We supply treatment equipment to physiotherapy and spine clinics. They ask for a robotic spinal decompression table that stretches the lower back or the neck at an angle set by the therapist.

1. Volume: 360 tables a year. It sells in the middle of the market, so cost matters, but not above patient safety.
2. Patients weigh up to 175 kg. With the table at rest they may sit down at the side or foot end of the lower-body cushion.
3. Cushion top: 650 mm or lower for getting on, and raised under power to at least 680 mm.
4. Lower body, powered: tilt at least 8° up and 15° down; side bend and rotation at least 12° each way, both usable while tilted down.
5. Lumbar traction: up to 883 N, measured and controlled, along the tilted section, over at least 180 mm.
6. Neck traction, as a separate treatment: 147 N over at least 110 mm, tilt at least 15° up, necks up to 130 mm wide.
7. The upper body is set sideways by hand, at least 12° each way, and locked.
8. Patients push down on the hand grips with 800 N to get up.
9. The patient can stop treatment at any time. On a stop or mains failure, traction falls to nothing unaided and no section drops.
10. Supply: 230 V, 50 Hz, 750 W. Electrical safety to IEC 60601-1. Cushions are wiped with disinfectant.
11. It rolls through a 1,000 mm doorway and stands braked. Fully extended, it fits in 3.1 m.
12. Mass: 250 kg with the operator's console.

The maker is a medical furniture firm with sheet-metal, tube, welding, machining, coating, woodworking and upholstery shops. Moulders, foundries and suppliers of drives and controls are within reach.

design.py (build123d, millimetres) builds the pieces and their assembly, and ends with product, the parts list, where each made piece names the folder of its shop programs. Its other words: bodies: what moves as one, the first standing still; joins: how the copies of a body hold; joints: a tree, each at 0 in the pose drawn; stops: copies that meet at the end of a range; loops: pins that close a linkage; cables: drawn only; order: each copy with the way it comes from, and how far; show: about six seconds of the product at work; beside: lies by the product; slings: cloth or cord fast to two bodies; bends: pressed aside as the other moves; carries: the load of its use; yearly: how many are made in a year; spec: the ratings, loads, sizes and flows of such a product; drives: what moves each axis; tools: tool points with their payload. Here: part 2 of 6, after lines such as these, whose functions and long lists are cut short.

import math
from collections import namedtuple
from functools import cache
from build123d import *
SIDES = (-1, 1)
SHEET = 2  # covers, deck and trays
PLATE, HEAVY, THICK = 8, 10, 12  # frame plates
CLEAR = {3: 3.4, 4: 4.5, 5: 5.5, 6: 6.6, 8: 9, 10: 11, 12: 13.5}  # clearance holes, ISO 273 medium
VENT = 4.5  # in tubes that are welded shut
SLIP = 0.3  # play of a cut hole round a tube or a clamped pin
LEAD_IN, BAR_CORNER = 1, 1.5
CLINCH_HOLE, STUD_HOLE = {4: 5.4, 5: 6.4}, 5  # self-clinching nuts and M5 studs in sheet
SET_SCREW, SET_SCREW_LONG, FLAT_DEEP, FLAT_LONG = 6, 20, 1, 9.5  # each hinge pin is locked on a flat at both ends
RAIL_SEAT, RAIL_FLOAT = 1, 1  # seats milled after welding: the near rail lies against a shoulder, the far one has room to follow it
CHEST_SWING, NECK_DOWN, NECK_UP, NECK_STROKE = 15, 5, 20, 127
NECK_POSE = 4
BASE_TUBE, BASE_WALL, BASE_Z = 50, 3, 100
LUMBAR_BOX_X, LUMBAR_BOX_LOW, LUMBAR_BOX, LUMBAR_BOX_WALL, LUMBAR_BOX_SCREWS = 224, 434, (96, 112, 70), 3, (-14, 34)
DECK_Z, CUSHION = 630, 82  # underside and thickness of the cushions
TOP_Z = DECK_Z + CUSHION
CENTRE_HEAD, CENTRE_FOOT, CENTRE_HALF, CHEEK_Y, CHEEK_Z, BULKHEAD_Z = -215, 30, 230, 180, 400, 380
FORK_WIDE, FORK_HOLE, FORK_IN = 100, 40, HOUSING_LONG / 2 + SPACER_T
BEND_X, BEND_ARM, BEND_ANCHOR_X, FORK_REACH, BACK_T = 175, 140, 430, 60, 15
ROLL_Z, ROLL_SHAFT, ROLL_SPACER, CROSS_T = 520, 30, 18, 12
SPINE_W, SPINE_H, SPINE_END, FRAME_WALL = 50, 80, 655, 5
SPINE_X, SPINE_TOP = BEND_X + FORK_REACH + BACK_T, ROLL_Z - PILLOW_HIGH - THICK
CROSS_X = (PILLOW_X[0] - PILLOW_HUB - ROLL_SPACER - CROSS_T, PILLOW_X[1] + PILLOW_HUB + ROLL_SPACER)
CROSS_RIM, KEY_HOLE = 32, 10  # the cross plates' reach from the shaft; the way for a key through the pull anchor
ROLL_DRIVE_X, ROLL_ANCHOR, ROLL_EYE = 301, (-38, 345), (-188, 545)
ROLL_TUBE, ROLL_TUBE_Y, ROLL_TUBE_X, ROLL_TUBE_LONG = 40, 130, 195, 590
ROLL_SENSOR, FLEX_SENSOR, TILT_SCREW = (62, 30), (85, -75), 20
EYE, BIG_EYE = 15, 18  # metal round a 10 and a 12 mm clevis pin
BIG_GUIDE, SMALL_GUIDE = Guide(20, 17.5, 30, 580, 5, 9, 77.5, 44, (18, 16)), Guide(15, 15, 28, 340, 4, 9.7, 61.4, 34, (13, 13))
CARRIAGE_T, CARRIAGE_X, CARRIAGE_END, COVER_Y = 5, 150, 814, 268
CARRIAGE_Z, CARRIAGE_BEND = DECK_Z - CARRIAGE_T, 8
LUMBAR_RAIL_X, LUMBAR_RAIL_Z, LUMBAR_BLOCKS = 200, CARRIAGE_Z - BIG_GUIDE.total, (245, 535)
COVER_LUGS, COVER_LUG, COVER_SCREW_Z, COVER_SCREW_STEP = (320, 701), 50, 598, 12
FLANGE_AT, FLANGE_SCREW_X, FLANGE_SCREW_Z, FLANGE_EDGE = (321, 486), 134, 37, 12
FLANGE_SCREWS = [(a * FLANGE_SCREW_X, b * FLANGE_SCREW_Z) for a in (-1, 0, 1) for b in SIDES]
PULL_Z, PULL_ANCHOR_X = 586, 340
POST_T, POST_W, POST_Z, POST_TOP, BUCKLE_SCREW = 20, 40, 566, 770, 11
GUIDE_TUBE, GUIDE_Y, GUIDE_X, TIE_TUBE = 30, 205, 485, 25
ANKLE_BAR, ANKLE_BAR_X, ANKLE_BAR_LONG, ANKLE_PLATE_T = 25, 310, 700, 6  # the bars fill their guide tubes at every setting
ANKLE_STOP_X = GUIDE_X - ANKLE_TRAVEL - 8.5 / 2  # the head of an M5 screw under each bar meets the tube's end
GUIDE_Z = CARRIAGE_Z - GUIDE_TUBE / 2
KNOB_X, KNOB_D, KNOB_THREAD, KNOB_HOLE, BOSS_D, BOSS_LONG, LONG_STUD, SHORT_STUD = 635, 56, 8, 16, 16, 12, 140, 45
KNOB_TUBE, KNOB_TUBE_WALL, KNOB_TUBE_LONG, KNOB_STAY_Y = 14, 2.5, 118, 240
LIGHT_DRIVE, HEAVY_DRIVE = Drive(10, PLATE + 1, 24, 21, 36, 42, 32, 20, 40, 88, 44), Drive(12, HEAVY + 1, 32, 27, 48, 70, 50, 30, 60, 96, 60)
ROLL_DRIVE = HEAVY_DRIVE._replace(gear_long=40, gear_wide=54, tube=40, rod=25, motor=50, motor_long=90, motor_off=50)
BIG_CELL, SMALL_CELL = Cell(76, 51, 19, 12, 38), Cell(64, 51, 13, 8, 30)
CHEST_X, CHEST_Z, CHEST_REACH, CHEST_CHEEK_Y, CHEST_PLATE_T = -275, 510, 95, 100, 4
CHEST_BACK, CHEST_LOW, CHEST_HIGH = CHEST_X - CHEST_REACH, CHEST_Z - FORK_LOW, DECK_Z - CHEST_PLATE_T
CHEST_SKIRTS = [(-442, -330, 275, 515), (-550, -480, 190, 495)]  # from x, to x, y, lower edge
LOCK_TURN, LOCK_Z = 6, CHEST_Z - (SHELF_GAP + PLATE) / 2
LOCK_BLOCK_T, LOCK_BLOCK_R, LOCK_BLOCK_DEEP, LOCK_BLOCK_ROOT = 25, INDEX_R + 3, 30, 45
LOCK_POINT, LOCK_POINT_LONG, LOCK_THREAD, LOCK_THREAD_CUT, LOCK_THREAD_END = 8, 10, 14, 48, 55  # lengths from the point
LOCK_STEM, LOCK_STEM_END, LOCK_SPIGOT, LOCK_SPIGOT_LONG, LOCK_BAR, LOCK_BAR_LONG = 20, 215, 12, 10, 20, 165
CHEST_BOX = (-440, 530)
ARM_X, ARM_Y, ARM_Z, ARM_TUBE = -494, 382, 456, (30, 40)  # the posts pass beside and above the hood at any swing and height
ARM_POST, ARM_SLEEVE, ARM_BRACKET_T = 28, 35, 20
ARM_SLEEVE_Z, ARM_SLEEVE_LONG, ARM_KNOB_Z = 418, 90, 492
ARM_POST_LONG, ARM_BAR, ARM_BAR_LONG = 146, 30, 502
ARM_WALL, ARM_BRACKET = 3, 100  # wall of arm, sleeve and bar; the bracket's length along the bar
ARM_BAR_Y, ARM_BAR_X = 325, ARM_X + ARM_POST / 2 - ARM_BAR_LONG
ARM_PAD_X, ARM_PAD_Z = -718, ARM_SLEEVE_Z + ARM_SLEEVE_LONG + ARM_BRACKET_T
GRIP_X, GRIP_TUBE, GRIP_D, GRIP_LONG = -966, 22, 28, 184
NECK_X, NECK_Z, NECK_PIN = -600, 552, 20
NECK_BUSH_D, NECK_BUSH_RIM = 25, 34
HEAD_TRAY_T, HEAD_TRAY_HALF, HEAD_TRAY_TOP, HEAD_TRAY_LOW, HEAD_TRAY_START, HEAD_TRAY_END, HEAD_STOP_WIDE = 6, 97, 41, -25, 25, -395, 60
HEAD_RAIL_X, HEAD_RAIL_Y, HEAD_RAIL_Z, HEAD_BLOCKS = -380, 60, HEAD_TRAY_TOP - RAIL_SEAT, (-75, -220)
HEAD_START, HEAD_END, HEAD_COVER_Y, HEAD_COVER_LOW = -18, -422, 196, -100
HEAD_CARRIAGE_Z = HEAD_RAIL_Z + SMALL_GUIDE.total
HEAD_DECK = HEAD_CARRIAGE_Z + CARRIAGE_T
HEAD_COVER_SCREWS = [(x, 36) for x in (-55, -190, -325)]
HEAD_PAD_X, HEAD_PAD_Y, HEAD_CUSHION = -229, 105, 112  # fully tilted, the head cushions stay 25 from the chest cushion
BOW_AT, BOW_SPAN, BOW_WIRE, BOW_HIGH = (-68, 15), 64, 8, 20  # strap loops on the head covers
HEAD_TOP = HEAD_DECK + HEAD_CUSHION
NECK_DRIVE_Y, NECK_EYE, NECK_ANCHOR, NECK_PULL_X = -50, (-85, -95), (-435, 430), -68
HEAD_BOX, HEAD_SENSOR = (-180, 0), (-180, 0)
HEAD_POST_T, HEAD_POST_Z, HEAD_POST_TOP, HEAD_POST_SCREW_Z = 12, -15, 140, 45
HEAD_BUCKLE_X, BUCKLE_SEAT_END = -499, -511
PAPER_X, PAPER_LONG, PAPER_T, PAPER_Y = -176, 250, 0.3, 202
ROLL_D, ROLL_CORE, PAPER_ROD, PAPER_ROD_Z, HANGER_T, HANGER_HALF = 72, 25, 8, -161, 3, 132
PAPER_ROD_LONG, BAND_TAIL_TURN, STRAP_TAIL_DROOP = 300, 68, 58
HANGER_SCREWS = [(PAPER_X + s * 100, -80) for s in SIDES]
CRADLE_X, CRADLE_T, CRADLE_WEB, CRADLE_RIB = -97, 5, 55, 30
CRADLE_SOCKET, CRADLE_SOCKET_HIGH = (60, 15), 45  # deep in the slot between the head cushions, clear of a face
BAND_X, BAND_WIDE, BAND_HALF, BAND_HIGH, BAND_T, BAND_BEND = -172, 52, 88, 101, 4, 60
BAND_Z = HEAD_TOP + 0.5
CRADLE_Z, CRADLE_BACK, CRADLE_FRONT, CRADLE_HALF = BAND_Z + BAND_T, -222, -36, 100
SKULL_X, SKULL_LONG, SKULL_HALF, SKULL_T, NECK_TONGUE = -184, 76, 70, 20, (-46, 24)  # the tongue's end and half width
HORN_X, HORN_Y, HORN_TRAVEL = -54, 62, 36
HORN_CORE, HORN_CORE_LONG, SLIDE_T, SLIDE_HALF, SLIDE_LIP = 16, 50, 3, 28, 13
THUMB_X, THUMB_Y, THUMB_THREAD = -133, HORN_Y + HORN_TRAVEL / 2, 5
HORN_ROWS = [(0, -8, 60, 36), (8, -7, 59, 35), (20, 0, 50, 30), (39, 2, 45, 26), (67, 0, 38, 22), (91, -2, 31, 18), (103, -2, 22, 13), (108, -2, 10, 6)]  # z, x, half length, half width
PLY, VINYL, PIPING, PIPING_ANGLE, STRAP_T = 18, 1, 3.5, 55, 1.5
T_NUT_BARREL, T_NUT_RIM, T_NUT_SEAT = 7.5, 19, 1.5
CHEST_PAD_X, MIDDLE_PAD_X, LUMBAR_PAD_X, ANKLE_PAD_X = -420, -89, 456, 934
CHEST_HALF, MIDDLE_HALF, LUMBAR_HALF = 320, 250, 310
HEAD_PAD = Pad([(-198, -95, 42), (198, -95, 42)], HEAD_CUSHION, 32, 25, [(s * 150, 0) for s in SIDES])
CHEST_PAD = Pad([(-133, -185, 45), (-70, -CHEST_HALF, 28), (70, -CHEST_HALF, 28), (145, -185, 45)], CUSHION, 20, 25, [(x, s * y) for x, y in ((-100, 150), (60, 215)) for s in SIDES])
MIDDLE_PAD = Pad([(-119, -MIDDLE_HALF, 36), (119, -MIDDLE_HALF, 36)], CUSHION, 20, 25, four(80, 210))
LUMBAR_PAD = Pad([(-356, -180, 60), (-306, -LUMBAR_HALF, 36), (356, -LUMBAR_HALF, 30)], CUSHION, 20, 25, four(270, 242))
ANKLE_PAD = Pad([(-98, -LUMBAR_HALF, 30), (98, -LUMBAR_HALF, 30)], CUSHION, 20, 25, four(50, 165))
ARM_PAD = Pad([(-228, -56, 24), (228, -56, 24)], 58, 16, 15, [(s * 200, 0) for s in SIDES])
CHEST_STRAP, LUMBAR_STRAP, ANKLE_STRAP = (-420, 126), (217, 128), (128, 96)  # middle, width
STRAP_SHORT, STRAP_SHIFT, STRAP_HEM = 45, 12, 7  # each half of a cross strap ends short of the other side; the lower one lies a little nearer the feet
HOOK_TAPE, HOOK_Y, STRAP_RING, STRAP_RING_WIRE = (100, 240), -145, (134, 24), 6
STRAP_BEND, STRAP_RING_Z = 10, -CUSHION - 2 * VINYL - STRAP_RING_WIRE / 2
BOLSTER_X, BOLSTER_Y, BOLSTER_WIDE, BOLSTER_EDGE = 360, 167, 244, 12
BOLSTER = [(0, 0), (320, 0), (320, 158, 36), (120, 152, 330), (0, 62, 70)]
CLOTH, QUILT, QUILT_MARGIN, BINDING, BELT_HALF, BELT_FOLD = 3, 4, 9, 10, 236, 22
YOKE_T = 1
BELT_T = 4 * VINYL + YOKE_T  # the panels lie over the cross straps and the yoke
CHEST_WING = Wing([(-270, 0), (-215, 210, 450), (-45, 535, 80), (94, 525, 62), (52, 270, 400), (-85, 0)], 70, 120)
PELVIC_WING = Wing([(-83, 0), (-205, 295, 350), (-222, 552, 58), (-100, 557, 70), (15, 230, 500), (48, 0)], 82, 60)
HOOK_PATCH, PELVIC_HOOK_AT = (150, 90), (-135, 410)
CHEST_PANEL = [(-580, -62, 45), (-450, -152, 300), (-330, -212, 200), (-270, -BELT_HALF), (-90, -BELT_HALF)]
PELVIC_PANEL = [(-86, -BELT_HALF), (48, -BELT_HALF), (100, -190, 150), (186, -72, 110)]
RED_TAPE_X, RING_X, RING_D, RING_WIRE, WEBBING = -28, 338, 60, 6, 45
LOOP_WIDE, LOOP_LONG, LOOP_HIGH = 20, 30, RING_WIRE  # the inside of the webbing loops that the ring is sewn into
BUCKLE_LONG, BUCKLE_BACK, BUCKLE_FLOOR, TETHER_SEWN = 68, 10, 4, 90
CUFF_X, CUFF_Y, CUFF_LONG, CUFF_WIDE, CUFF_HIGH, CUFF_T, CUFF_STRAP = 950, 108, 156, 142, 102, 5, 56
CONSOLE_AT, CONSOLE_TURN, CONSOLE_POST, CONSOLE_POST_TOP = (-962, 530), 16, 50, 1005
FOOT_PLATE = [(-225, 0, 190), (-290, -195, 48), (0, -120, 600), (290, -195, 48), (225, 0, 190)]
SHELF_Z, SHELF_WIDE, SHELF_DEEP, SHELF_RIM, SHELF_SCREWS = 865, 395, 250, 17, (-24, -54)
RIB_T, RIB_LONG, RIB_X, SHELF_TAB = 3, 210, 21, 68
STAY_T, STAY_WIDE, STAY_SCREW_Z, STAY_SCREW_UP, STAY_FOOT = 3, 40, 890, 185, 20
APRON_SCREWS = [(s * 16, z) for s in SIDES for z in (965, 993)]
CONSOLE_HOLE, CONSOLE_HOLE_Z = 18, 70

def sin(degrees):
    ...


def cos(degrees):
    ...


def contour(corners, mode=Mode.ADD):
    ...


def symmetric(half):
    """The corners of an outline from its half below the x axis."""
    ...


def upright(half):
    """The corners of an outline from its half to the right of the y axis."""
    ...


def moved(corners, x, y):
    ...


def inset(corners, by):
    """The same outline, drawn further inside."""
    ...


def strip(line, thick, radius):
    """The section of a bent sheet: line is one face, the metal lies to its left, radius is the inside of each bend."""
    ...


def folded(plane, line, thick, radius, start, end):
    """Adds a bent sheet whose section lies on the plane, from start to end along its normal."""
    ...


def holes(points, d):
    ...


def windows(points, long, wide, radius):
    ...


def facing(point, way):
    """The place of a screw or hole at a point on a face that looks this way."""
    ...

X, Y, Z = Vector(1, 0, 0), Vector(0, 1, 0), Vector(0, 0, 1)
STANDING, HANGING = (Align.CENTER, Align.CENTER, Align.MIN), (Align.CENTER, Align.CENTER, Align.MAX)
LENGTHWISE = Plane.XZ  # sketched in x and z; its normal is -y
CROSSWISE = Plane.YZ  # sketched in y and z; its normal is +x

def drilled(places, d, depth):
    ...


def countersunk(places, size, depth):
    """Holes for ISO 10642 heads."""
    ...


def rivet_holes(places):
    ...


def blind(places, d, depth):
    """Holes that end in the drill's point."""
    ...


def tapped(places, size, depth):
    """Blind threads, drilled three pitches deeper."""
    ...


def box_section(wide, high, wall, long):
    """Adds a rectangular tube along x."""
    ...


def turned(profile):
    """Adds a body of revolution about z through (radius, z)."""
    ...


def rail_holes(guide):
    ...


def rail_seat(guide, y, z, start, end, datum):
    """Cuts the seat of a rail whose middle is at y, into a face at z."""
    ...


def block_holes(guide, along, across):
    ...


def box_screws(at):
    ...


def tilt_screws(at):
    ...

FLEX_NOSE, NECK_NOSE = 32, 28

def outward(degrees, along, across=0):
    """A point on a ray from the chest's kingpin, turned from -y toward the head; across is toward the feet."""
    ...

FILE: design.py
def make_bend_anchor():
    root = SPINE_W / 2 - BEND_ARM
    with BuildPart() as arm:
        with BuildSketch():
            contour([(-EYE, root), (90, root), (EYE + 5, EYE, EYE), (-EYE, EYE, EYE)])
            holes([(0, 0)], LIGHT_DRIVE.pin)
        extrude(amount=PLATE)
    return arm.part


def make_roll_anchor():
    """Welded under the spine tube and up its far side."""
    root, near, far = SPINE_TOP - SPINE_H - ROLL_ANCHOR[1], -SPINE_W / 2 - ROLL_ANCHOR[0], SPINE_W / 2 - ROLL_ANCHOR[0]
    with BuildPart() as lug:
        with BuildSketch():
            contour([(-BIG_EYE, -BIG_EYE, BIG_EYE), (far + 20, -BIG_EYE, 40), (far + 20, root + 50, 10), (far, root + 50), (far, root), (near + 6, root), (near + 6, BIG_EYE, 3),
                     (-BIG_EYE, BIG_EYE, BIG_EYE - 1)])
            holes([(0, 0)], ROLL_DRIVE.pin)
        extrude(amount=HEAVY)
    return lug.part


ROLL_TUBE_Z = LUMBAR_RAIL_Z + RAIL_SEAT - ROLL_TUBE / 2


def make_roll_ear():
    root, high = -ROLL_TUBE_Y - ROLL_TUBE / 2 - ROLL_EYE[0], ROLL_TUBE_Z - ROLL_EYE[1]
    with BuildPart() as ear:
        with BuildSketch():
            contour([(-BIG_EYE, -BIG_EYE, BIG_EYE - 1), (BIG_EYE, -BIG_EYE, BIG_EYE), (BIG_EYE, high - 16, 8), (root, high - 16), (root, high + 16), (-BIG_EYE, high + 16, 30)])
            holes([(0, 0)], ROLL_DRIVE.pin)
        extrude(amount=HEAVY)
    return ear.part


def roll_tube(near):
    half = ROLL_TUBE / 2
    with BuildPart() as tube:
        box_section(ROLL_TUBE, ROLL_TUBE, FRAME_WALL, ROLL_TUBE_LONG)
        rail_seat(BIG_GUIDE, 0, half, 0, ROLL_TUBE_LONG, near)
        drilled([Pos(LUMBAR_RAIL_X - ROLL_TUBE_X + x, 0, half) for x in rail_holes(BIG_GUIDE)], BIG_GUIDE.screw, FRAME_WALL)
        if near:
            drilled([facing((LUMBAR_BOX_X + x - ROLL_TUBE_X, -half, 0), -Y) for x in LUMBAR_BOX_SCREWS], 5, FRAME_WALL)
    return tube.part


def make_near_roll_tube():
    return roll_tube(True)


def make_far_roll_tube():
    return roll_tube(False)


def make_roll_cross_plate():
    """Its origin is the roll axis; the tubes lie on its shoulders."""
    inner, low = ROLL_TUBE_Y - ROLL_TUBE / 2, ROLL_TUBE_Z - ROLL_TUBE / 2 - ROLL_Z
    with BuildPart() as plate:
        with BuildSketch():
            contour(upright([(22, -CROSS_RIM, 30), (inner + 30, low - 14, 8), (inner + 30, low), (inner, low), (inner, low + 24), (88, low + 24, 5), (76, 46, 8),
                             (24, 46, 8), (10, CROSS_RIM, 8)]))
            holes([(0, 0)], ROLL_SHAFT)
            holes(tilt_screws(ROLL_SENSOR), 4)
        extrude(amount=CROSS_T)
        drilled([facing((0, CROSS_RIM, CROSS_T / 2), Y)], SET_SCREW, CROSS_RIM)
    return plate.part


def make_pull_anchor():
    inner = ROLL_TUBE_Y - ROLL_TUBE / 2
    with BuildPart() as bar:
        with BuildSketch():
            contour(symmetric([(-72, -inner), (-32, -inner), (-26, -EYE - 4, 10), (EYE, -EYE, EYE - 1)]))
            holes([(0, 0)], LIGHT_DRIVE.pin)
            holes([(CROSS_X[0] + CROSS_T / 2 - PULL_ANCHOR_X, 0)], KEY_HOLE + SLIP)
        extrude(amount=PLATE)
    return bar.part


# ---------------------------------------------------------------- lumbar carriage
LUMBAR_BLOCK_SCREWS = block_holes(BIG_GUIDE, LUMBAR_BLOCKS, ROLL_TUBE_Y)
LUMBAR_COVER_SCREWS = [(x + s * COVER_SCREW_STEP, COVER_SCREW_Z) for x in COVER_LUGS for s in SIDES] + moved(FLANGE_SCREWS, *FLANGE_AT)


def make_lumbar_carriage():
    """A deep flange and a lug carry each cover. Its origin lies under the plate, below the middle of the cushion."""
    t, half, shift = CARRIAGE_T, COVER_Y - 3 * CARRIAGE_T, -LUMBAR_PAD_X
    flanges = [(FLANGE_AT[0], FLANGE_SCREW_X + FLANGE_EDGE, FLANGE_AT[1] - FLANGE_SCREW_Z), (COVER_LUGS[1], COVER_LUG / 2, COVER_SCREW_Z)]
    with BuildPart() as carriage:
        with BuildSketch():
            contour(moved(symmetric([(CARRIAGE_X, -half, 15), (CARRIAGE_END, -half)]), shift, 0))
            windows([(x + shift, 0) for x in (290, 490, 680)], 160, 170, 20)
            windows([(390 + shift, s * 145) for s in SIDES] + [(680 + shift, s * 138) for s in SIDES], 170, 64, 20)
            holes(LUMBAR_PAD.screws, CLEAR[6])
        extrude(amount=t)
        for x, reach, lowest in flanges:
            for s in SIDES:
                line = [(s * (half - 2), 0), (s * (COVER_Y - t), 0), (s * (COVER_Y - t), lowest - FLANGE_EDGE - CARRIAGE_Z)]
                folded(CROSSWISE, line[::s], t, CARRIAGE_BEND, x + shift - reach, x + shift + reach)
        with BuildSketch(LENGTHWISE) as lightening:
            with Locations(*[(FLANGE_AT[0] + shift + s * 73, FLANGE_AT[1] + 35 - CARRIAGE_Z) for s in SIDES]):
                RectangleRounded(92, 128, 15)
        extrude(lightening.sketch, amount=COVER_Y, both=True, mode=Mode.SUBTRACT)
        drilled([facing((x + shift, s * COVER_Y, z - CARRIAGE_Z), Y * s) for x, z in LUMBAR_COVER_SCREWS for s in SIDES], 5, t)
        countersunk([Pos(x + shift, y, t) for x, y in LUMBAR_BLOCK_SCREWS], BIG_GUIDE.screw, t)
    return carriage.part


def guide_tube(clamped):
    with BuildPart() as tube:
        box_section(GUIDE_TUBE, GUIDE_TUBE, SHEET, CARRIAGE_END - GUIDE_X)
        if clamped:
            drilled([facing((KNOB_X - GUIDE_X, -GUIDE_TUBE / 2, 0), -Y)], CLEAR[8], SHEET)
    return tube.part


def make_near_guide_tube():
    return guide_tube(True)


def make_far_guide_tube():
    return guide_tube(False)


def make_carriage_tie():
    with BuildPart() as tube:
        box_section(TIE_TUBE, TIE_TUBE, SHEET, 2 * GUIDE_Y - GUIDE_TUBE)
        drilled([facing((60, 0, -TIE_TUBE / 2), -Z)], VENT, SHEET)
    return tube.part


def make_anchor_post():
    """The load cell pushes its foot; the pelvic strap pulls its top. Its origin is the cell's axis."""
    with BuildPart() as post:
        with BuildSketch(Plane.XY.offset(POST_Z - PULL_Z)):
            Rectangle(POST_T, POST_W)
        extrude(amount=POST_TOP - POST_Z)
        drilled([facing((POST_T / 2, 0, 0), X)], CLEAR[BIG_CELL.thread], POST_T)
        tapped([Pos(0, s * BUCKLE_SCREW, POST_TOP - PULL_Z) for s in SIDES], 6, 14)
    return post.part


def make_knob_boss():
    bore, outer, edge = KNOB_THREAD / 2, BOSS_D / 2, LEAD_IN / 2
    with BuildPart() as boss:
        turned([(bore, 0), (outer, 0), (outer, BOSS_LONG - edge), (outer - edge, BOSS_LONG), (bore, BOSS_LONG)])
    return boss.part


def make_knob_tube():
    """Steadies the long stud of the ankle rest's knob."""
    with BuildPart() as tube:
        with BuildSketch():
            Circle(KNOB_TUBE / 2)
            holes([(0, 0)], KNOB_TUBE - 2 * KNOB_TUBE_WALL)
        extrude(amount=KNOB_TUBE_LONG)
    return tube.part


def make_knob_stay():
    high = CARRIAGE_Z - GUIDE_Z
    with BuildPart() as lug:
        with BuildSketch():
            contour(upright([(high, -high, high - 1), (high + 10, high)]))
            holes([(0, 0)], KNOB_TUBE + SLIP)
        extrude(amount=PLATE)
    return lug.part


def make_lumbar_cover():
    """Its origin is the middle of the six bright screws."""
    at = lambda points: moved(points, -FLANGE_AT[0], -FLANGE_AT[1])
    with BuildPart() as cover:
        with BuildSketch():
            contour(at([(116, 622, 3), (116, 545, 4), (130, 545, 12), (130, 500, 12), (78, 500, 10), (78, 341, 45), (216, 339, 4), (231, 326, 3), (812, 522, 6), (812, 622, 3)]))
            holes(at(LUMBAR_COVER_SCREWS), CLEAR[5])
            holes(at([(KNOB_X, GUIDE_Z)]), KNOB_HOLE)
        extrude(amount=SHEET)
    return cover.part


def make_ankle_bar():
    with BuildPart() as tube:
        box_section(ANKLE_BAR, ANKLE_BAR, BASE_WALL, ANKLE_BAR_LONG)
        rivet_holes([facing((ANKLE_STOP_X - ANKLE_BAR_X, 0, -ANKLE_BAR / 2), -Z)])
    return tube.part


def make_ankle_plate():
    """Its tongues stop against the guide tubes."""
    stop = CARRIAGE_END - ANKLE_PAD_X
    with BuildPart() as plate:
        with BuildSketch():
            contour(symmetric([(-70, -GUIDE_Y + 20, 6), (stop, -GUIDE_Y + 20), (stop, -GUIDE_Y - 20), (80, -GUIDE_Y - 20, 8)]))
            windows([(5, 0)], 100, 270, 20)
            holes(ANKLE_PAD.screws, CLEAR[6])
        extrude(amount=ANKLE_PLATE_T)
    return plate.part


# ---------------------------------------------------------------- chest section
def make_chest_fork():
    """The corners of its nose meet the bulkhead at both ends of the swing."""
    corner, half = 5, FORK_WIDE / 2
    nose = corner + (CENTRE_HEAD - CHEST_X - corner - (half - corner) * sin(CHEST_SWING)) / cos(CHEST_SWING)
    with BuildPart() as fork:
        with BuildSketch():
            contour(symmetric([(-CHEST_REACH, -half), (nose, -half, corner)]))
            holes([(0, 0)], FORK_HOLE)
        extrude(amount=THICK)
    return fork.part


def make_chest_back():
    """Its origin is the middle of its lower edge."""
    with BuildPart() as plate:
        with BuildSketch():
            contour(upright([(CHEST_CHEEK_Y, 0), (CHEST_CHEEK_Y, CHEST_HIGH - CHEST_LOW)]))
            windows([(0, 120)], 110, 70, 20)
        extrude(amount=THICK)
    return plate.part


def make_chest_cheek():
    """Its origin is the neck axis."""
    back, low, high = CHEST_BACK - NECK_X, CHEST_LOW - NECK_Z, CHEST_HIGH - NECK_Z
    with BuildPart() as cheek:
        with BuildSketch():
            contour([(back, high), (50, high), (50, NECK_NOSE, 10), (-NECK_NOSE, NECK_NOSE, 24), (-NECK_NOSE, -NECK_NOSE, 26), (50, -45, 25), (70, low, 10), (back, low)])
            windows([(145, 36)], 110, 40, 15)
            holes([(0, 0)], NECK_PIN)
            holes(moved(box_screws(CHEST_BOX), -NECK_X, -NECK_Z), 4)
        extrude(amount=HEAVY)
        drilled([facing((0, NECK_NOSE, HEAVY / 2), Y)], SET_SCREW, NECK_NOSE)
    return cheek.part


def make_chest_plate():
    """Carries the cushion; four skirts hang from it. Its origin lies under the middle of the cushion."""
    t, shift = CHEST_PLATE_T, -CHEST_PAD_X
    (wide_from, wide_to, wide, _), (slim_from, slim_to, slim, _) = CHEST_SKIRTS
    with BuildPart() as plate:
        with BuildSketch():
            contour(moved(symmetric([(slim_from, 2 * t - slim), (wide_from - 20, 2 * t - slim, 10), (wide_from, 2 * t - wide + 10), (wide_from, 2 * t - wide), (wide_to, 2 * t - wide),
                                     (wide_to, 2 * t - wide + 70, 20), (wide_to + 8, -120, 20)]), shift, 0))
            windows([(-45, 0)], 110, 130, 20)
            holes(CHEST_PAD.screws, CLEAR[6])
        extrude(amount=t)
        for start, end, y, low in CHEST_SKIRTS:
            for s in SIDES:
                folded(CROSSWISE, [(s * (y - 20), 0), (s * (y - t), 0), (s * (y - t), low - CHEST_HIGH)][::s], t, t, start + shift, end + shift)
    return plate.part


def make_neck_anchor():
    root = CHEST_BACK - THICK - NECK_ANCHOR[0]
    with BuildPart() as lug:
        with BuildSketch():
            contour([(-EYE, -EYE, EYE), (root, -EYE), (root, 40), (-EYE, EYE - 3, EYE - 1)])
            holes([(0, 0)], LIGHT_DRIVE.pin)
        extrude(amount=PLATE)
    return lug.part


def make_lock_block():
    """Welded on the near cheek, it reaches round the notches and is the lock screw's nut. Its origin is the kingpin."""
    inner, outer, cheek = LOCK_BLOCK_R, LOCK_BLOCK_R + LOCK_BLOCK_DEEP, -CHEST_CHEEK_Y - HEAVY
    with BuildPart() as nut:
        with BuildSketch():
            contour([(*outward(LOCK_TURN, inner, 18), 5), (*outward(LOCK_TURN, inner, -80), 10), (-CHEST_REACH, cheek), (-CHEST_REACH - LOCK_BLOCK_ROOT, cheek),
                     (*outward(LOCK_TURN, outer, -85), 30), (*outward(LOCK_TURN, outer, 18), 5)])
        extrude(amount=LOCK_BLOCK_T)
        drilled([facing((*outward(LOCK_TURN, outer), LOCK_BLOCK_T / 2), outward(LOCK_TURN, 1))], LOCK_THREAD, LOCK_BLOCK_DEEP)
    return nut.part


def make_lock_screw():
    """Its origin is the point, which is screwed down on the floor of a notch."""
    tip, stem, spigot, thread, top, edge = LOCK_POINT / 2, LOCK_STEM / 2, LOCK_SPIGOT / 2, LOCK_THREAD / 2, LOCK_STEM_END + LOCK_SPIGOT_LONG, LEAD_IN / 2
    with BuildPart() as screw:
        turned([(0, 0), (tip - LEAD_IN, 0), (tip, LEAD_IN), (tip, LOCK_POINT_LONG), (thread, LOCK_POINT_LONG + thread - tip), (thread, LOCK_THREAD_END), (stem, LOCK_THREAD_END),
                (stem, LOCK_STEM_END), (spigot, LOCK_STEM_END), (spigot, top - edge), (spigot - edge, top), (0, top)])
    return screw.part


def make_lock_bar():
    with BuildPart() as bar:
        with BuildSketch(CROSSWISE):
            RectangleRounded(LOCK_BAR, LOCK_BAR, BAR_CORNER)
        extrude(amount=LOCK_BAR_LONG / 2, both=True)
        blind([facing((0, 0, -LOCK_BAR / 2), -Z)], LOCK_SPIGOT + 0.1, LOCK_SPIGOT_LONG + 1)
    return bar.part


def make_armrest_arm():
    with BuildPart() as tube:
        box_section(*ARM_TUBE, ARM_WALL, ARM_Y - ARM_SLEEVE / 2 - CHEST_CHEEK_Y - HEAVY)
        drilled([facing((60, 0, -ARM_TUBE[1] / 2), -Z)], VENT, ARM_WALL)
    return tube.part


def make_armrest_sleeve():
    with BuildPart() as tube:
        box_section(ARM_SLEEVE, ARM_SLEEVE, ARM_WALL, ARM_SLEEVE_LONG)
        drilled([facing((ARM_KNOB_Z - ARM_SLEEVE_Z, 0, -ARM_SLEEVE / 2), -Z)], CLEAR[8], ARM_WALL)
    return tube.part


def make_armrest_post():  # the welder bevels its top for a full groove weld to the bracket, and dresses that flush to enter the sleeve
    with BuildPart() as bar:
        with BuildSketch(CROSSWISE):
            RectangleRounded(ARM_POST, ARM_POST, BAR_CORNER)
        extrude(amount=ARM_POST_LONG)
    return bar.part


def make_armrest_bracket():
    """Joins the post's top to the side of the bar. Its origin lies on the post."""
    half, bar = ARM_POST / 2, ARM_Y - ARM_BAR_Y - ARM_BAR / 2
    with BuildPart() as plate:
        with BuildSketch():
            contour([(half, bar), (half - ARM_BRACKET, bar), (-half - 10, -half, 10), (half, -half)])
        extrude(amount=ARM_BRACKET_T)
    return plate.part


def make_armrest_bar():
    with BuildPart() as tube:
        box_section(ARM_BAR, ARM_BAR, ARM_WALL, ARM_BAR_LONG)
        drilled([Pos(ARM_PAD_X - ARM_BAR_X + x, 0, ARM_BAR / 2) for x, _ in ARM_PAD.screws], CLEAR[6], ARM_WALL)
        drilled([facing((ARM_PAD_X - ARM_BAR_X + x, 0, -ARM_BAR / 2), -Z) for x, _ in ARM_PAD.screws], 13, ARM_WALL)  # the screws go in here
    return tube.part


def make_grip_tube():
    with BuildPart() as tube:
        with BuildSketch():
            Circle(GRIP_TUBE / 2)
            holes([(0, 0)], GRIP_TUBE - 2 * SHEET)
        extrude(amount=GRIP_LONG - 4)
    return tube.part


# ---------------------------------------------------------------- head section
HEAD_BLOCK_SCREWS = block_holes(SMALL_GUIDE, HEAD_BLOCKS, HEAD_RAIL_Y)
HEAD_RAIL_SCREWS = [(HEAD_RAIL_X + x, s * HEAD_RAIL_Y) for s in SIDES for x in rail_holes(SMALL_GUIDE)]
HEAD_PAD_SCREWS = [p for s in SIDES for p in moved(HEAD_PAD.screws, HEAD_PAD_X, s * HEAD_PAD_Y)]
HEAD_UNDER = HEAD_TRAY_TOP - HEAD_TRAY_T
BOW_SCREWS = [(BOW_AT[0] + s * BOW_SPAN / 2, BOW_AT[1]) for s in SIDES]


def head_tray_blank():
    """Its origin is the neck axis. The carriage comes home against the tongue, which so bears the chest tether's pull."""
    t, inner = HEAD_TRAY_T, HEAD_TRAY_HALF - HEAD_TRAY_T
    with BuildPart() as tray:
        folded(CROSSWISE, [(-inner, HEAD_TRAY_LOW), (-inner, HEAD_UNDER), (inner, HEAD_UNDER), (inner, HEAD_TRAY_LOW)], t, 8, HEAD_TRAY_END, HEAD_TRAY_START)
        with BuildSketch(Plane.XY.offset(HEAD_UNDER)):
            contour(symmetric([(HEAD_END, -HEAD_STOP_WIDE / 2, 5), (HEAD_TRAY_END, -HEAD_STOP_WIDE / 2)]))
        extrude(amount=t)
        with BuildSketch(Plane.XY.offset(HEAD_UNDER)):
            with Locations((-240, 0)):
                RectangleRounded(230, 66, 20)
        extrude(amount=t, mode=Mode.SUBTRACT)
    return tray.part


def make_head_tray():
    t = HEAD_TRAY_T
    with BuildPart() as tray:
        add(head_tray_blank())
        for s in SIDES:
            rail_seat(SMALL_GUIDE, s * HEAD_RAIL_Y, HEAD_TRAY_TOP, HEAD_TRAY_END, HEAD_TRAY_START, s < 0)
        drilled([facing((0, s * HEAD_TRAY_HALF, 0), Y * s) for s in SIDES], NECK_BUSH_D, t)
        drilled([Pos(x, y, HEAD_TRAY_TOP) for x, y in HEAD_RAIL_SCREWS], SMALL_GUIDE.screw, t)
        drilled([facing((x, -HEAD_TRAY_HALF, z), -Y) for x, z in box_screws(HEAD_BOX)] + [facing((x, HEAD_TRAY_HALF, z), Y) for x, z in tilt_screws(HEAD_SENSOR)], 4, t)
    return tray.part


def make_neck_lever():
    root = HEAD_UNDER - NECK_EYE[1]
    with BuildPart() as lever:
        with BuildSketch():
            contour([(-EYE - 1, -EYE, EYE), (EYE, -EYE, EYE), (EYE, root), (-60, root)])
            holes([(0, 0)], LIGHT_DRIVE.pin)
        extrude(amount=PLATE)
    return lever.part


def make_neck_pull_lug():
    with BuildPart() as lug:
        with BuildSketch():
            contour([(-EYE, -EYE, EYE), (EYE, -EYE, EYE - 1), (30, HEAD_UNDER), (-EYE, HEAD_UNDER)])
            holes([(0, 0)], LIGHT_DRIVE.pin)
        extrude(amount=PLATE)
    return lug.part


def make_head_carriage():
    """Its origin lies under the plate, above the neck axis."""
    t, r, half, z = CARRIAGE_T, CARRIAGE_BEND, HEAD_COVER_Y - CARRIAGE_T - CARRIAGE_BEND, -HEAD_CARRIAGE_Z
    with BuildPart() as carriage:
        with BuildSketch():
            contour(symmetric([(HEAD_END + r, -half), (HEAD_START, -half)]))
            windows([(HEAD_PAD_X, s * 132) for s in SIDES], 220, 62, 20)
            windows([(x, s * 50) for x in (-295, -148) for s in SIDES], 84, 60, 15)
            holes(HEAD_PAD_SCREWS, CLEAR[6])
        extrude(amount=t)
        for s in SIDES:
            folded(CROSSWISE, [(s * (half - 10), 0), (s * (half + r), 0), (s * (half + r), z + 22)][::s], t, r, HEAD_END + r + 2 * t, HEAD_START)
        folded(LENGTHWISE, [(HEAD_END, z + HEAD_TRAY_LOW), (HEAD_END, 0), (HEAD_END + 20, 0)], t, r, 2 * t - half, half - 2 * t)
        drilled([facing((x, s * HEAD_COVER_Y, z + high), Y * s) for x, high in HEAD_COVER_SCREWS for s in SIDES], 5, t)
        drilled([facing((HEAD_END - t, 0, z), -X)], CLEAR[SMALL_CELL.thread], t)
        drilled([facing((HEAD_END - t, s * BUCKLE_SCREW, z + HEAD_POST_SCREW_Z), -X) for s in SIDES], 5, t)
        countersunk([Pos(x, y, t) for x, y in HEAD_BLOCK_SCREWS], SMALL_GUIDE.screw, t)
    return carriage.part


def head_cover(hanger):
    """Its origin is the neck axis."""
    with BuildPart() as cover:
        with BuildSketch():
            contour([(HEAD_END - CARRIAGE_T, HEAD_COVER_LOW, 10), (HEAD_START + 3, HEAD_COVER_LOW, 30), (HEAD_START + 3, HEAD_CARRIAGE_Z, 3), (HEAD_END - CARRIAGE_T, HEAD_CARRIAGE_Z, 3)])
            holes(HEAD_COVER_SCREWS + HANGER_SCREWS * hanger, CLEAR[5])
            holes(BOW_SCREWS, CLEAR[4])
        extrude(amount=SHEET)
    return cover.part


def make_near_head_cover():
    return head_cover(True)


def make_far_head_cover():
    return head_cover(False)


def make_head_post():
    """Carries the buckle of the chest tether. Its origin is the load cell's axis."""
    with BuildPart() as post:
        with BuildSketch(Plane.XY.offset(HEAD_POST_Z)):
            Rectangle(HEAD_POST_T, POST_W)
        extrude(amount=HEAD_POST_TOP - HEAD_POST_Z)
        drilled([facing((-HEAD_POST_T / 2, 0, 0), -X)], CLEAR[SMALL_CELL.thread], HEAD_POST_T)
        drilled([facing((-HEAD_POST_T / 2, s * BUCKLE_SCREW, HEAD_POST_SCREW_Z), -X) for s in SIDES], CLEAR[5], HEAD_POST_T)
    return post.part


def make_buckle_seat():
    """Welded on the head post. Its origin lies under the buckle's screws."""
    with BuildPart() as seat:
        with BuildSketch():
            contour(moved(symmetric([(BUCKLE_SEAT_END, -POST_W / 2, 6), (HEAD_END - CARRIAGE_T, -POST_W / 2)]), -HEAD_BUCKLE_X, 0))
            holes([(0, s * BUCKLE_SCREW) for s in SIDES], 6)
        extrude(amount=PLATE)
    return seat.part


PAPER_ROLL_Y = PAPER_Y + PAPER_T + ROLL_D / 2

def make_paper_hanger():
    """Its origin lies on the inside of the head cover, level with the rod."""
    t, half, out = HANGER_T, HANGER_HALF, HEAD_COVER_Y - PAPER_ROLL_Y
    with BuildPart() as hanger:
        folded(Plane.XY, [(-half, out - 16), (-half, 0), (half, 0), (half, out - 16)], t, t, -16, 16)
        with BuildSketch(LENGTHWISE):
            contour(upright([(half - 2 * t, 16), (half - 12, HANGER_SCREWS[0][1] - PAPER_ROD_Z + 12, 6), (half - 52, HANGER_SCREWS[0][1] - PAPER_ROD_Z + 12, 6), (half - 62, 16)])[:4])
            mirror(about=Plane.YZ)
            holes(moved(HANGER_SCREWS, -PAPER_X, -PAPER_ROD_Z), CLINCH_HOLE[5])
        extrude(amount=-t)
        drilled([facing((s * (half + t), out, 0), X * s) for s in SIDES], CLEAR[PAPER_ROD], t)
    return hanger.part


def make_cradle_plate():
    """The head band passes under it, in a notch at each side. Its origin lies above the neck axis."""
    notch, back, front = BAND_HALF - 2 * BAND_T, BAND_X - BAND_WIDE / 2 - 2, BAND_X + BAND_WIDE / 2 + 2
    with BuildPart() as plate:
        with BuildSketch():
            contour(symmetric([(CRADLE_BACK, -BAND_HALF, 14), (back, -BAND_HALF, 4), (back, -notch), (front, -notch), (front, -CRADLE_HALF, 6), (CRADLE_FRONT, -CRADLE_HALF, 6)]))
            holes([(THUMB_X, s * THUMB_Y) for s in SIDES], THUMB_THREAD)
        extrude(amount=CRADLE_T)
    return plate.part


def make_cradle_web():
    """Welded under the cradle, it stands in the carriage's socket and lifts out with the cradle."""
    half = CRADLE_WEB / 2
    with BuildPart() as web:
        with BuildSketch():
            contour(upright([(half - 3, 0), (half, 8), (half, CRADLE_Z - HEAD_DECK)]))
        extrude(amount=HEAVY)
    return web.part


def make_cradle_socket():
    with BuildPart() as tube:
        box_section(*CRADLE_SOCKET, SHEET, CRADLE_SOCKET_HIGH)
    return tube.part


def make_carriage_rib():
    """Stiffens the head carriage against the chest tether's pull. Its origin lies on the carriage, at the socket."""
    tail = HEAD_END + CARRIAGE_BEND - CRADLE_X + CRADLE_SOCKET[0] / 2
    with BuildPart() as rib:
        with BuildSketch():
            contour([(tail, 0), (0, 0), (0, CRADLE_RIB), (tail, CRADLE_RIB, 15)])
        extrude(amount=PLATE)
    return rib.part


def make_horn_slide():
    """Its lip runs along the cradle's edge, its slot under a thumb screw. Its origin lies under the horn's core."""
    t, back, lip = SLIDE_T, THUMB_X - 10 - HORN_X, CRADLE_FRONT + SLIP - HORN_X
    with BuildPart() as slide:
        folded(LENGTHWISE, [(0, 0), (lip + t, 0), (lip + t, -SLIDE_LIP)], t, t, -SLIDE_HALF, SLIDE_HALF)
        with BuildSketch():
            contour(symmetric([(back, -SLIDE_HALF, 8), (0, -SLIDE_HALF)]))
            with Locations((THUMB_X - HORN_X, 0)):
                SlotOverall(HORN_TRAVEL + THUMB_THREAD, CLEAR[THUMB_THREAD], rotation=90, mode=Mode.SUBTRACT)
        extrude(amount=t)
    return slide.part


def make_neck_horn():
    with BuildPart() as horn:
        for z, x, long, wide in HORN_ROWS:
            with BuildSketch(Plane.XY.offset(z)):
                with Locations((x, 0)):
                    Ellipse(long, wide)
        loft()
        drilled([facing((0, 0, 0), -Z)], HORN_CORE, HORN_CORE_LONG)
    return horn.part


def make_horn_core():
    with BuildPart() as bar:
        Cylinder(HORN_CORE / 2, HORN_CORE_LONG, align=STANDING)
    return bar.part


def make_skull_pad():
    """Its tongue covers the plate between the horns."""
    half, (end, tongue) = SKULL_LONG / 2, NECK_TONGUE
    with BuildPart() as pad:
        with BuildSketch():
            contour(symmetric([(-half, -SKULL_HALF, 30), (half, -SKULL_HALF, 20), (half, -tongue, 6), (end - SKULL_X, -tongue, 12)]))
        extrude(amount=SKULL_T)
    return pad.part


BAND_INNER, BAND_UNDER = BAND_HALF - BAND_T, BAND_T + STRAP_T  # the band's inside; how far its inner end lies under its outer one
BAND_CROWN, BAND_END = BAND_HIGH - BAND_T, 30


def make_head_band():
    """One strip: over the head, under the cradle and over the head again. Opened out with its tail, it goes round 650. Its origin lies under it."""
    side, top, bend = BAND_INNER - BAND_UNDER, BAND_CROWN - BAND_UNDER, BAND_BEND - BAND_UNDER
    line = [(-side, BAND_END), (-side, top, bend), (BAND_INNER, top, bend), (BAND_INNER, BAND_T, BAND_T), (-BAND_INNER, BAND_T, BAND_T), (-BAND_INNER, BAND_CROWN, BAND_BEND), (24, BAND_CROWN)]
    with BuildPart() as band:
        folded(CROSSWISE, line, BAND_T, BAND_BEND, -BAND_WIDE / 2, BAND_WIDE / 2)
    return band.part


def make_band_tape():
    """Hook tape on the band's inner end; the outer end and the tail are faced with loop pile."""
    side, top = BAND_INNER - STRAP_T, BAND_CROWN - STRAP_T
    with BuildPart() as tape:
        folded(CROSSWISE, [(-side, BAND_END), (-side, top), (20, top)], STRAP_T, BAND_BEND - STRAP_T, 1 - BAND_WIDE / 2, BAND_WIDE / 2 - 1)
    return tape.part


def make_band_tail():
    with BuildPart() as tail:
        with BuildSketch():
            RectangleRounded(250, BAND_WIDE + 4, 6)
        extrude(amount=BAND_T)
    return tail.part


# ---------------------------------------------------------------- upholstery
def pad_outline(pad, by=0):
    return inset(symmetric(pad.half), by)


def pad_body(pad, by, low, mode=Mode.ADD):
    """Adds the cushion's shape from this height up, so far inside the vinyl's face."""
    with BuildPart() as shape:
        with BuildSketch(Plane.XY.offset(low)):
            contour(pad_outline(pad, by))
        extrude(amount=pad.high - by - low)
        fillet(shape.edges().group_by(Axis.Z)[-1], pad.edge - by)
    add(shape.part, mode=mode)


def pad_board(pad):
    with BuildPart() as board:
        with BuildSketch():
            contour(pad_outline(pad, VINYL))
            holes(pad.screws, T_NUT_BARREL)
        extrude(amount=PLY)
        drilled([Pos(x, y, PLY) for x, y in pad.screws], T_NUT_RIM + 1, T_NUT_SEAT)
    return board.part


def firm_foam(pad):
    with BuildPart() as foam:
        with BuildSketch(Plane.XY.offset(PLY)):
            contour(pad_outline(pad, VINYL))
        extrude(amount=pad.firm)
    return foam.part


def soft_foam(pad):
    with BuildPart() as foam:
        pad_body(pad, VINYL, PLY + pad.firm)
    return foam.part


def vinyl(pad):
    with BuildPart() as cover:
        pad_body(pad, 0, 0)
        pad_body(pad, VINYL, 0, Mode.SUBTRACT)
    return cover.part


def make_head_board():
    return pad_board(HEAD_PAD)


def make_head_firm_foam():
    return firm_foam(HEAD_PAD)


def make_head_soft_foam():
    return soft_foam(HEAD_PAD)


def make_head_vinyl():
    return vinyl(HEAD_PAD)


def make_chest_board():
    return pad_board(CHEST_PAD)


def make_chest_firm_foam():
    return firm_foam(CHEST_PAD)


def make_chest_soft_foam():
    return soft_foam(CHEST_PAD)


def make_chest_vinyl():
    return vinyl(CHEST_PAD)


def make_middle_board():
    return pad_board(MIDDLE_PAD)


def make_middle_firm_foam():
    return firm_foam(MIDDLE_PAD)


def make_middle_soft_foam():
    return soft_foam(MIDDLE_PAD)


def make_middle_vinyl():
    return vinyl(MIDDLE_PAD)


def make_lumbar_board():
    return pad_board(LUMBAR_PAD)


def make_lumbar_firm_foam():
    return firm_foam(LUMBAR_PAD)


def make_lumbar_soft_foam():
    return soft_foam(LUMBAR_PAD)


def make_lumbar_vinyl():
    return vinyl(LUMBAR_PAD)


def make_ankle_board():
    return pad_board(ANKLE_PAD)


def make_ankle_firm_foam():
    return firm_foam(ANKLE_PAD)


def make_ankle_soft_foam():
    return soft_foam(ANKLE_PAD)


def make_ankle_vinyl():
    return vinyl(ANKLE_PAD)


def make_arm_board():
    return pad_board(ARM_PAD)


def make_arm_firm_foam():
    return firm_foam(ARM_PAD)


def make_arm_soft_foam():
    return soft_foam(ARM_PAD)


def make_arm_vinyl():
    return vinyl(ARM_PAD)


def bolster_outline(by):
    return [(x, 0 if k < 2 else z, r) for k, (x, z, r) in enumerate(inset(BOLSTER, by))]


def bolster_body(by, mode=Mode.ADD):
    """Adds the bolster's shape, so far inside the vinyl's face."""
    with BuildPart() as shape:
        with BuildSketch(LENGTHWISE):
            contour(bolster_outline(by))
        extrude(amount=BOLSTER_WIDE / 2 - by, both=True)
        sides = shape.faces().filter_by(Axis.Y).edges()
        fillet([edge for edge in sides if edge.center().Z > 1], BOLSTER_EDGE - by)
    add(shape.part, mode=mode)


def make_bolster_foam():
    with BuildPart() as foam:
        bolster_body(VINYL)
    return foam.part


def make_bolster_vinyl():
    with BuildPart() as cover:
        bolster_body(0)
        bolster_body(VINYL, Mode.SUBTRACT)
    return cover.part


def half_strap(half, wide):
    """Runs from the hem round its ring, under the near edge, across the cushion. Its origin lies on top of the cushion."""
    r, hem, low = STRAP_RING_WIRE / 2, STRAP_RING_WIRE + 2 - half, STRAP_RING_Z - STRAP_RING_WIRE / 2
    with BuildPart() as strap:
        folded(CROSSWISE, [(hem, STRAP_RING_Z + r), (hem, low, r), (-half, low, r), (-half, 0), (half - STRAP_SHORT, 0)], VINYL, STRAP_BEND, -wide / 2, wide / 2)
    return strap.part


def strap_facing(half, wide):
    """The outer ply between the upper half's seams."""
    with BuildPart() as facing_ply:
        folded(CROSSWISE, [(-half - VINYL, STRAP_RING_Z), (-half - VINYL, VINYL), (half - STRAP_SHORT, VINYL)], VINYL, STRAP_BEND + VINYL, STRAP_HEM - wide / 2, wide / 2 - STRAP_HEM)
    return facing_ply.part


def make_chest_strap():
    return half_strap(CHEST_HALF, CHEST_STRAP[1])


def make_lumbar_strap():
    return half_strap(LUMBAR_HALF, LUMBAR_STRAP[1])


def make_chest_strap_facing():
    return strap_facing(CHEST_HALF, CHEST_STRAP[1])


def make_lumbar_strap_facing():
    return strap_facing(LUMBAR_HALF, LUMBAR_STRAP[1])


def make_ankle_strap():
    half, wide = ANKLE_PAD.half[1][0], ANKLE_STRAP[1]
    with BuildPart() as strap:
        folded(CROSSWISE, [(-half, -CUSHION), (-half, 0), (half, 0), (half, -CUSHION)], STRAP_T, 10, -wide / 2, wide / 2)
    return strap.part


def make_ankle_cuff():
    half, high = CUFF_WIDE / 2 - CUFF_T, CUFF_HIGH - CUFF_T
    with BuildPart() as cuff:
        folded(CROSSWISE, [(1, high), (half, high), (half, CUFF_T), (-half, CUFF_T), (-half, high), (-1, high)], CUFF_T, (high - CUFF_T) / 2, -CUFF_LONG / 2, CUFF_LONG / 2)
    return cuff.part


def make_cuff_tape():
    """Hook tape beside the cuff's opening."""
    half = CUFF_WIDE / 2
    with BuildPart() as tape:
        folded(CROSSWISE, [(3, CUFF_HIGH), (half, CUFF_HIGH), (half, CUFF_HIGH / 2 - 3)], STRAP_T, CUFF_HIGH / 2, 3 - CUFF_STRAP / 2, CUFF_STRAP / 2 - 3)
    return tape.part


def make_cuff_strap():
    half, high = CUFF_WIDE / 2 + STRAP_T, CUFF_HIGH + STRAP_T
    with BuildPart() as strap:
        folded(CROSSWISE, [(-half, 15), (-half, high), (half, high), (half, 15)], CLOTH, CUFF_HIGH / 2 + STRAP_T, -CUFF_STRAP / 2, CUFF_STRAP / 2)
    return strap.part


# ---------------------------------------------------------------- harness
def wing_plane(wing, side):
    """The inner face of a hanging wing: x along the table, y down from the fold."""
    angle = wing.angle
    start = (0, side * (BELT_HALF + wing.overlap * (side > 0) + BELT_FOLD * sin(angle)), -BELT_FOLD * (1 - cos(angle)))
    return Plane(origin=start, x_dir=X, z_dir=X.cross(Vector(0, side * cos(angle), -sin(angle))))


def belt(wing):
    """Lies across the middle cushion, with a wing hanging at each side. Its origin lies on the cushion."""
    run = BELT_FOLD * math.tan(math.radians(wing.angle / 2))
    near, far, out, down = -BELT_HALF - run, BELT_HALF + wing.overlap + run, run * cos(wing.angle), -run * sin(wing.angle)
    with BuildPart() as cloth:
        folded(CROSSWISE, [(near - out, down), (near, 0), (far, 0), (far + out, down)], BELT_T, BELT_FOLD, wing.outline[0][0], wing.outline[-1][0])
        for s in SIDES:
            with BuildSketch(wing_plane(wing, s)):
                contour(wing.outline)
            extrude(amount=s * BELT_T, dir=wing_plane(wing, s).z_dir)
    return cloth.part


def quilting(wing):
    """The padding of a wing, in four channels."""
    outline = inset(wing.outline, QUILT_MARGIN)
    with BuildPart() as pad:
        with BuildSketch():
            contour(outline)
            for share in (0.25, 0.5, 0.75):
                start, knee, end = (Vector(*a[:2]) * (1 - share) + Vector(*b[:2]) * share for a, b in zip(outline[:3], outline[:2:-1]))
                start, end = start + (knee - start).normalized() * 14, end + (knee - end).normalized() * 55
                contour(strip([(p.X, p.Y) for p in (start, knee, end)], QUILT, 400), Mode.SUBTRACT)
        extrude(amount=QUILT)
    return pad.part


def cloth_panel(half):
    with BuildPart() as panel:
        with BuildSketch():
            contour(symmetric(half))
        extrude(amount=CLOTH)
    return panel.part


def binding(half):
    with BuildPart() as tape:
        with BuildSketch():
            contour(symmetric(half))
            contour(inset(symmetric(half), BINDING), Mode.SUBTRACT)
        extrude(amount=STRAP_T)
    return tape.part


def webbing(long, wide, thick=STRAP_T):
    with BuildPart() as tape:
        with BuildSketch():
            Rectangle(long, wide)
        extrude(amount=thick)
    return tape.part


def make_chest_belt():
    return belt(CHEST_WING)


def make_pelvic_belt():
    return belt(PELVIC_WING)


def make_chest_quilting():
    return quilting(CHEST_WING)


def make_pelvic_quilting():
    return quilting(PELVIC_WING)


def make_chest_panel():
    return cloth_panel(CHEST_PANEL)


def make_pelvic_panel():
    return cloth_panel(PELVIC_PANEL)


def make_chest_binding():
    return binding(CHEST_PANEL)


def make_pelvic_binding():
    return binding(PELVIC_PANEL)


def make_spine_tape():
    return webbing(CHEST_PANEL[-1][0] - CHEST_PANEL[0][0] - 2 * BINDING, 38)


def make_marker_tape():
    return webbing(20, 2 * (BELT_HALF - BINDING))


def buckled(line):
    """Webbing that runs through a cam buckle; the line is its underside."""
    with BuildPart() as tape:
        folded(LENGTHWISE, line, STRAP_T, 15, -WEBBING / 2, WEBBING / 2)
    return tape.part


HEAD = Pos(NECK_X, 0, NECK_Z) * Rot(0, NECK_POSE, 0)
BELT_TOP = TOP_Z + BELT_T
TAPE_Z = BELT_TOP + CLOTH


def make_chest_tether():
    """Sewn on the chest panel, it lies over the head band and runs through the head buckle. Its origin is the table's."""
    floor, mouth, back, crown = HEAD_POST_TOP + PLATE + BUCKLE_FLOOR, HEAD_BUCKLE_X + BUCKLE_LONG, BUCKLE_SEAT_END - 10, BAND_Z + BAND_HIGH + BAND_T
    over_head = [(back - 160 * cos(STRAP_TAIL_DROOP), floor - 160 * sin(STRAP_TAIL_DROOP)), (back, floor), (mouth + 7, floor), (mouth + 30, HEAD_TOP), (BAND_X - 44, crown), (BAND_X + 48, crown)]
    tip = CHEST_PANEL[0][0] + BINDING
    return buckled([((HEAD * Pos(x, 0, z)).position.X, (HEAD * Pos(x, 0, z)).position.Z) for x, z in over_head] + [(tip, TAPE_Z + STRAP_T), (tip + TETHER_SEWN, TAPE_Z + STRAP_T)])


def make_hook_patch():
    return webbing(*HOOK_PATCH)


def make_hook_tape():
    return webbing(*HOOK_TAPE, VINYL)


def make_pull_tab():
    return webbing(30, 50)


RING_Z = BELT_TOP + STRAP_T + LOOP_HIGH / 2
BUCKLE_X = CARRIAGE_END + POST_T / 2
LOOP_SHIFT = math.sqrt((RING_D - RING_WIRE) ** 2 - LOOP_WIDE ** 2) / 2 + LOOP_LONG / 2  # the loops are drawn taut against the ring


def make_pelvic_yoke():
    """Two straps from the pelvic panel that meet at the ring. Its origin is the ring's middle."""
    start, end = PELVIC_PANEL[-1][0] - 40 - RING_X, -RING_D / 2
    with BuildPart() as straps:
        with BuildSketch():
            contour(symmetric([(end - 100, 0), (start, -28), (start, -90), (end - 35, -34, 60), (end, -WEBBING / 2 + 4)]))
        extrude(amount=YOKE_T)
    return straps.part


def make_pull_strap():
    """Its origin lies on the buckle's floor; its tail hangs between the cuffs."""
    start, low = RING_X + RING_D / 2 - BUCKLE_X, RING_Z + LOOP_HIGH / 2 + STRAP_T - POST_TOP - BUCKLE_FLOOR
    return buckled([(start, low), (start + LOOP_LONG + 6, low), (-BUCKLE_LONG - 10, 0), (BUCKLE_BACK + 10, 0), (BUCKLE_BACK + 60, -52), (BUCKLE_BACK + 130, -52)])


def make_ring_loop():
    """Webbing that is folded round the ring and sewn shut."""
    with BuildPart() as loop:
        with BuildSketch(LENGTHWISE):
            SlotOverall(LOOP_LONG + 2 * STRAP_T, LOOP_HIGH + 2 * STRAP_T)
            SlotOverall(LOOP_LONG, LOOP_HIGH, mode=Mode.SUBTRACT)
        extrude(amount=LOOP_WIDE / 2, both=True)
    return loop.part


# ---------------------------------------------------------------- console
POST_SCREWS = [(0, SHELF_Z + z) for z in SHELF_SCREWS] + APRON_SCREWS


def make_foot_plate():
    with BuildPart() as plate:
        with BuildSketch():
            contour(symmetric(FOOT_PLATE))
        extrude(amount=PLATE)
    return plate.part


def make_console_post():
    """Along x from its foot; its front looks toward -y."""
    half = CONSOLE_POST / 2
    with BuildPart() as post:
        box_section(CONSOLE_POST, CONSOLE_POST, BASE_WALL, CONSOLE_POST_TOP - PLATE)
        rivet_holes([facing((z - PLATE, -half, x), -Y) for x, z in POST_SCREWS] + [facing((STAY_SCREW_Z - PLATE, half, 0), Y)])
        drilled([facing((CONSOLE_HOLE_Z - PLATE, half, 0), Y)], CONSOLE_HOLE, BASE_WALL)
    return post.part


def make_console_shelf():
    """Its origin lies under the floor, on the front of the post."""
    t, half, tab = SHEET, SHELF_WIDE / 2, CONSOLE_POST / 2
    with BuildPart() as shelf:
        with BuildSketch():
            contour(upright([(half - 2 * t, 2 * t - SHELF_DEEP), (half - 2 * t, -2 * t)]))
        extrude(amount=t)
        folded(LENGTHWISE, [(-half, SHELF_RIM), (-half, 0), (half, 0), (half, SHELF_RIM)], t, t, 2 * t + 1, SHELF_DEEP - 2 * t - 1)
        folded(CROSSWISE, [(-SHELF_DEEP, SHELF_RIM), (-SHELF_DEEP, 0), (20 - SHELF_DEEP, 0)], t, t, 2 * t + 1 - half, half - 2 * t - 1)
        for start, end in ((2 * t + 1 - half, -tab - 6), (tab + 6, half - 2 * t - 1)):
            folded(CROSSWISE, [(-20, 0), (0, 0), (0, SHELF_RIM)], t, t, start, end)
        folded(CROSSWISE, [(-20, 0), (-t, 0), (-t, -SHELF_TAB)], t, t, -tab, tab)
        drilled([facing((0, -t, z), -Y) for z in SHELF_SCREWS], CLEAR[5], t)
    return shelf.part


def make_shelf_rib():
    with BuildPart() as rib:
        with BuildSketch():
            contour([(-SHEET, -6), (-SHEET - 6, 0), (-RIB_LONG, 0), (-RIB_LONG, -8, 4), (-SHEET, -SHELF_TAB)])
        extrude(amount=RIB_T)
    return rib.part
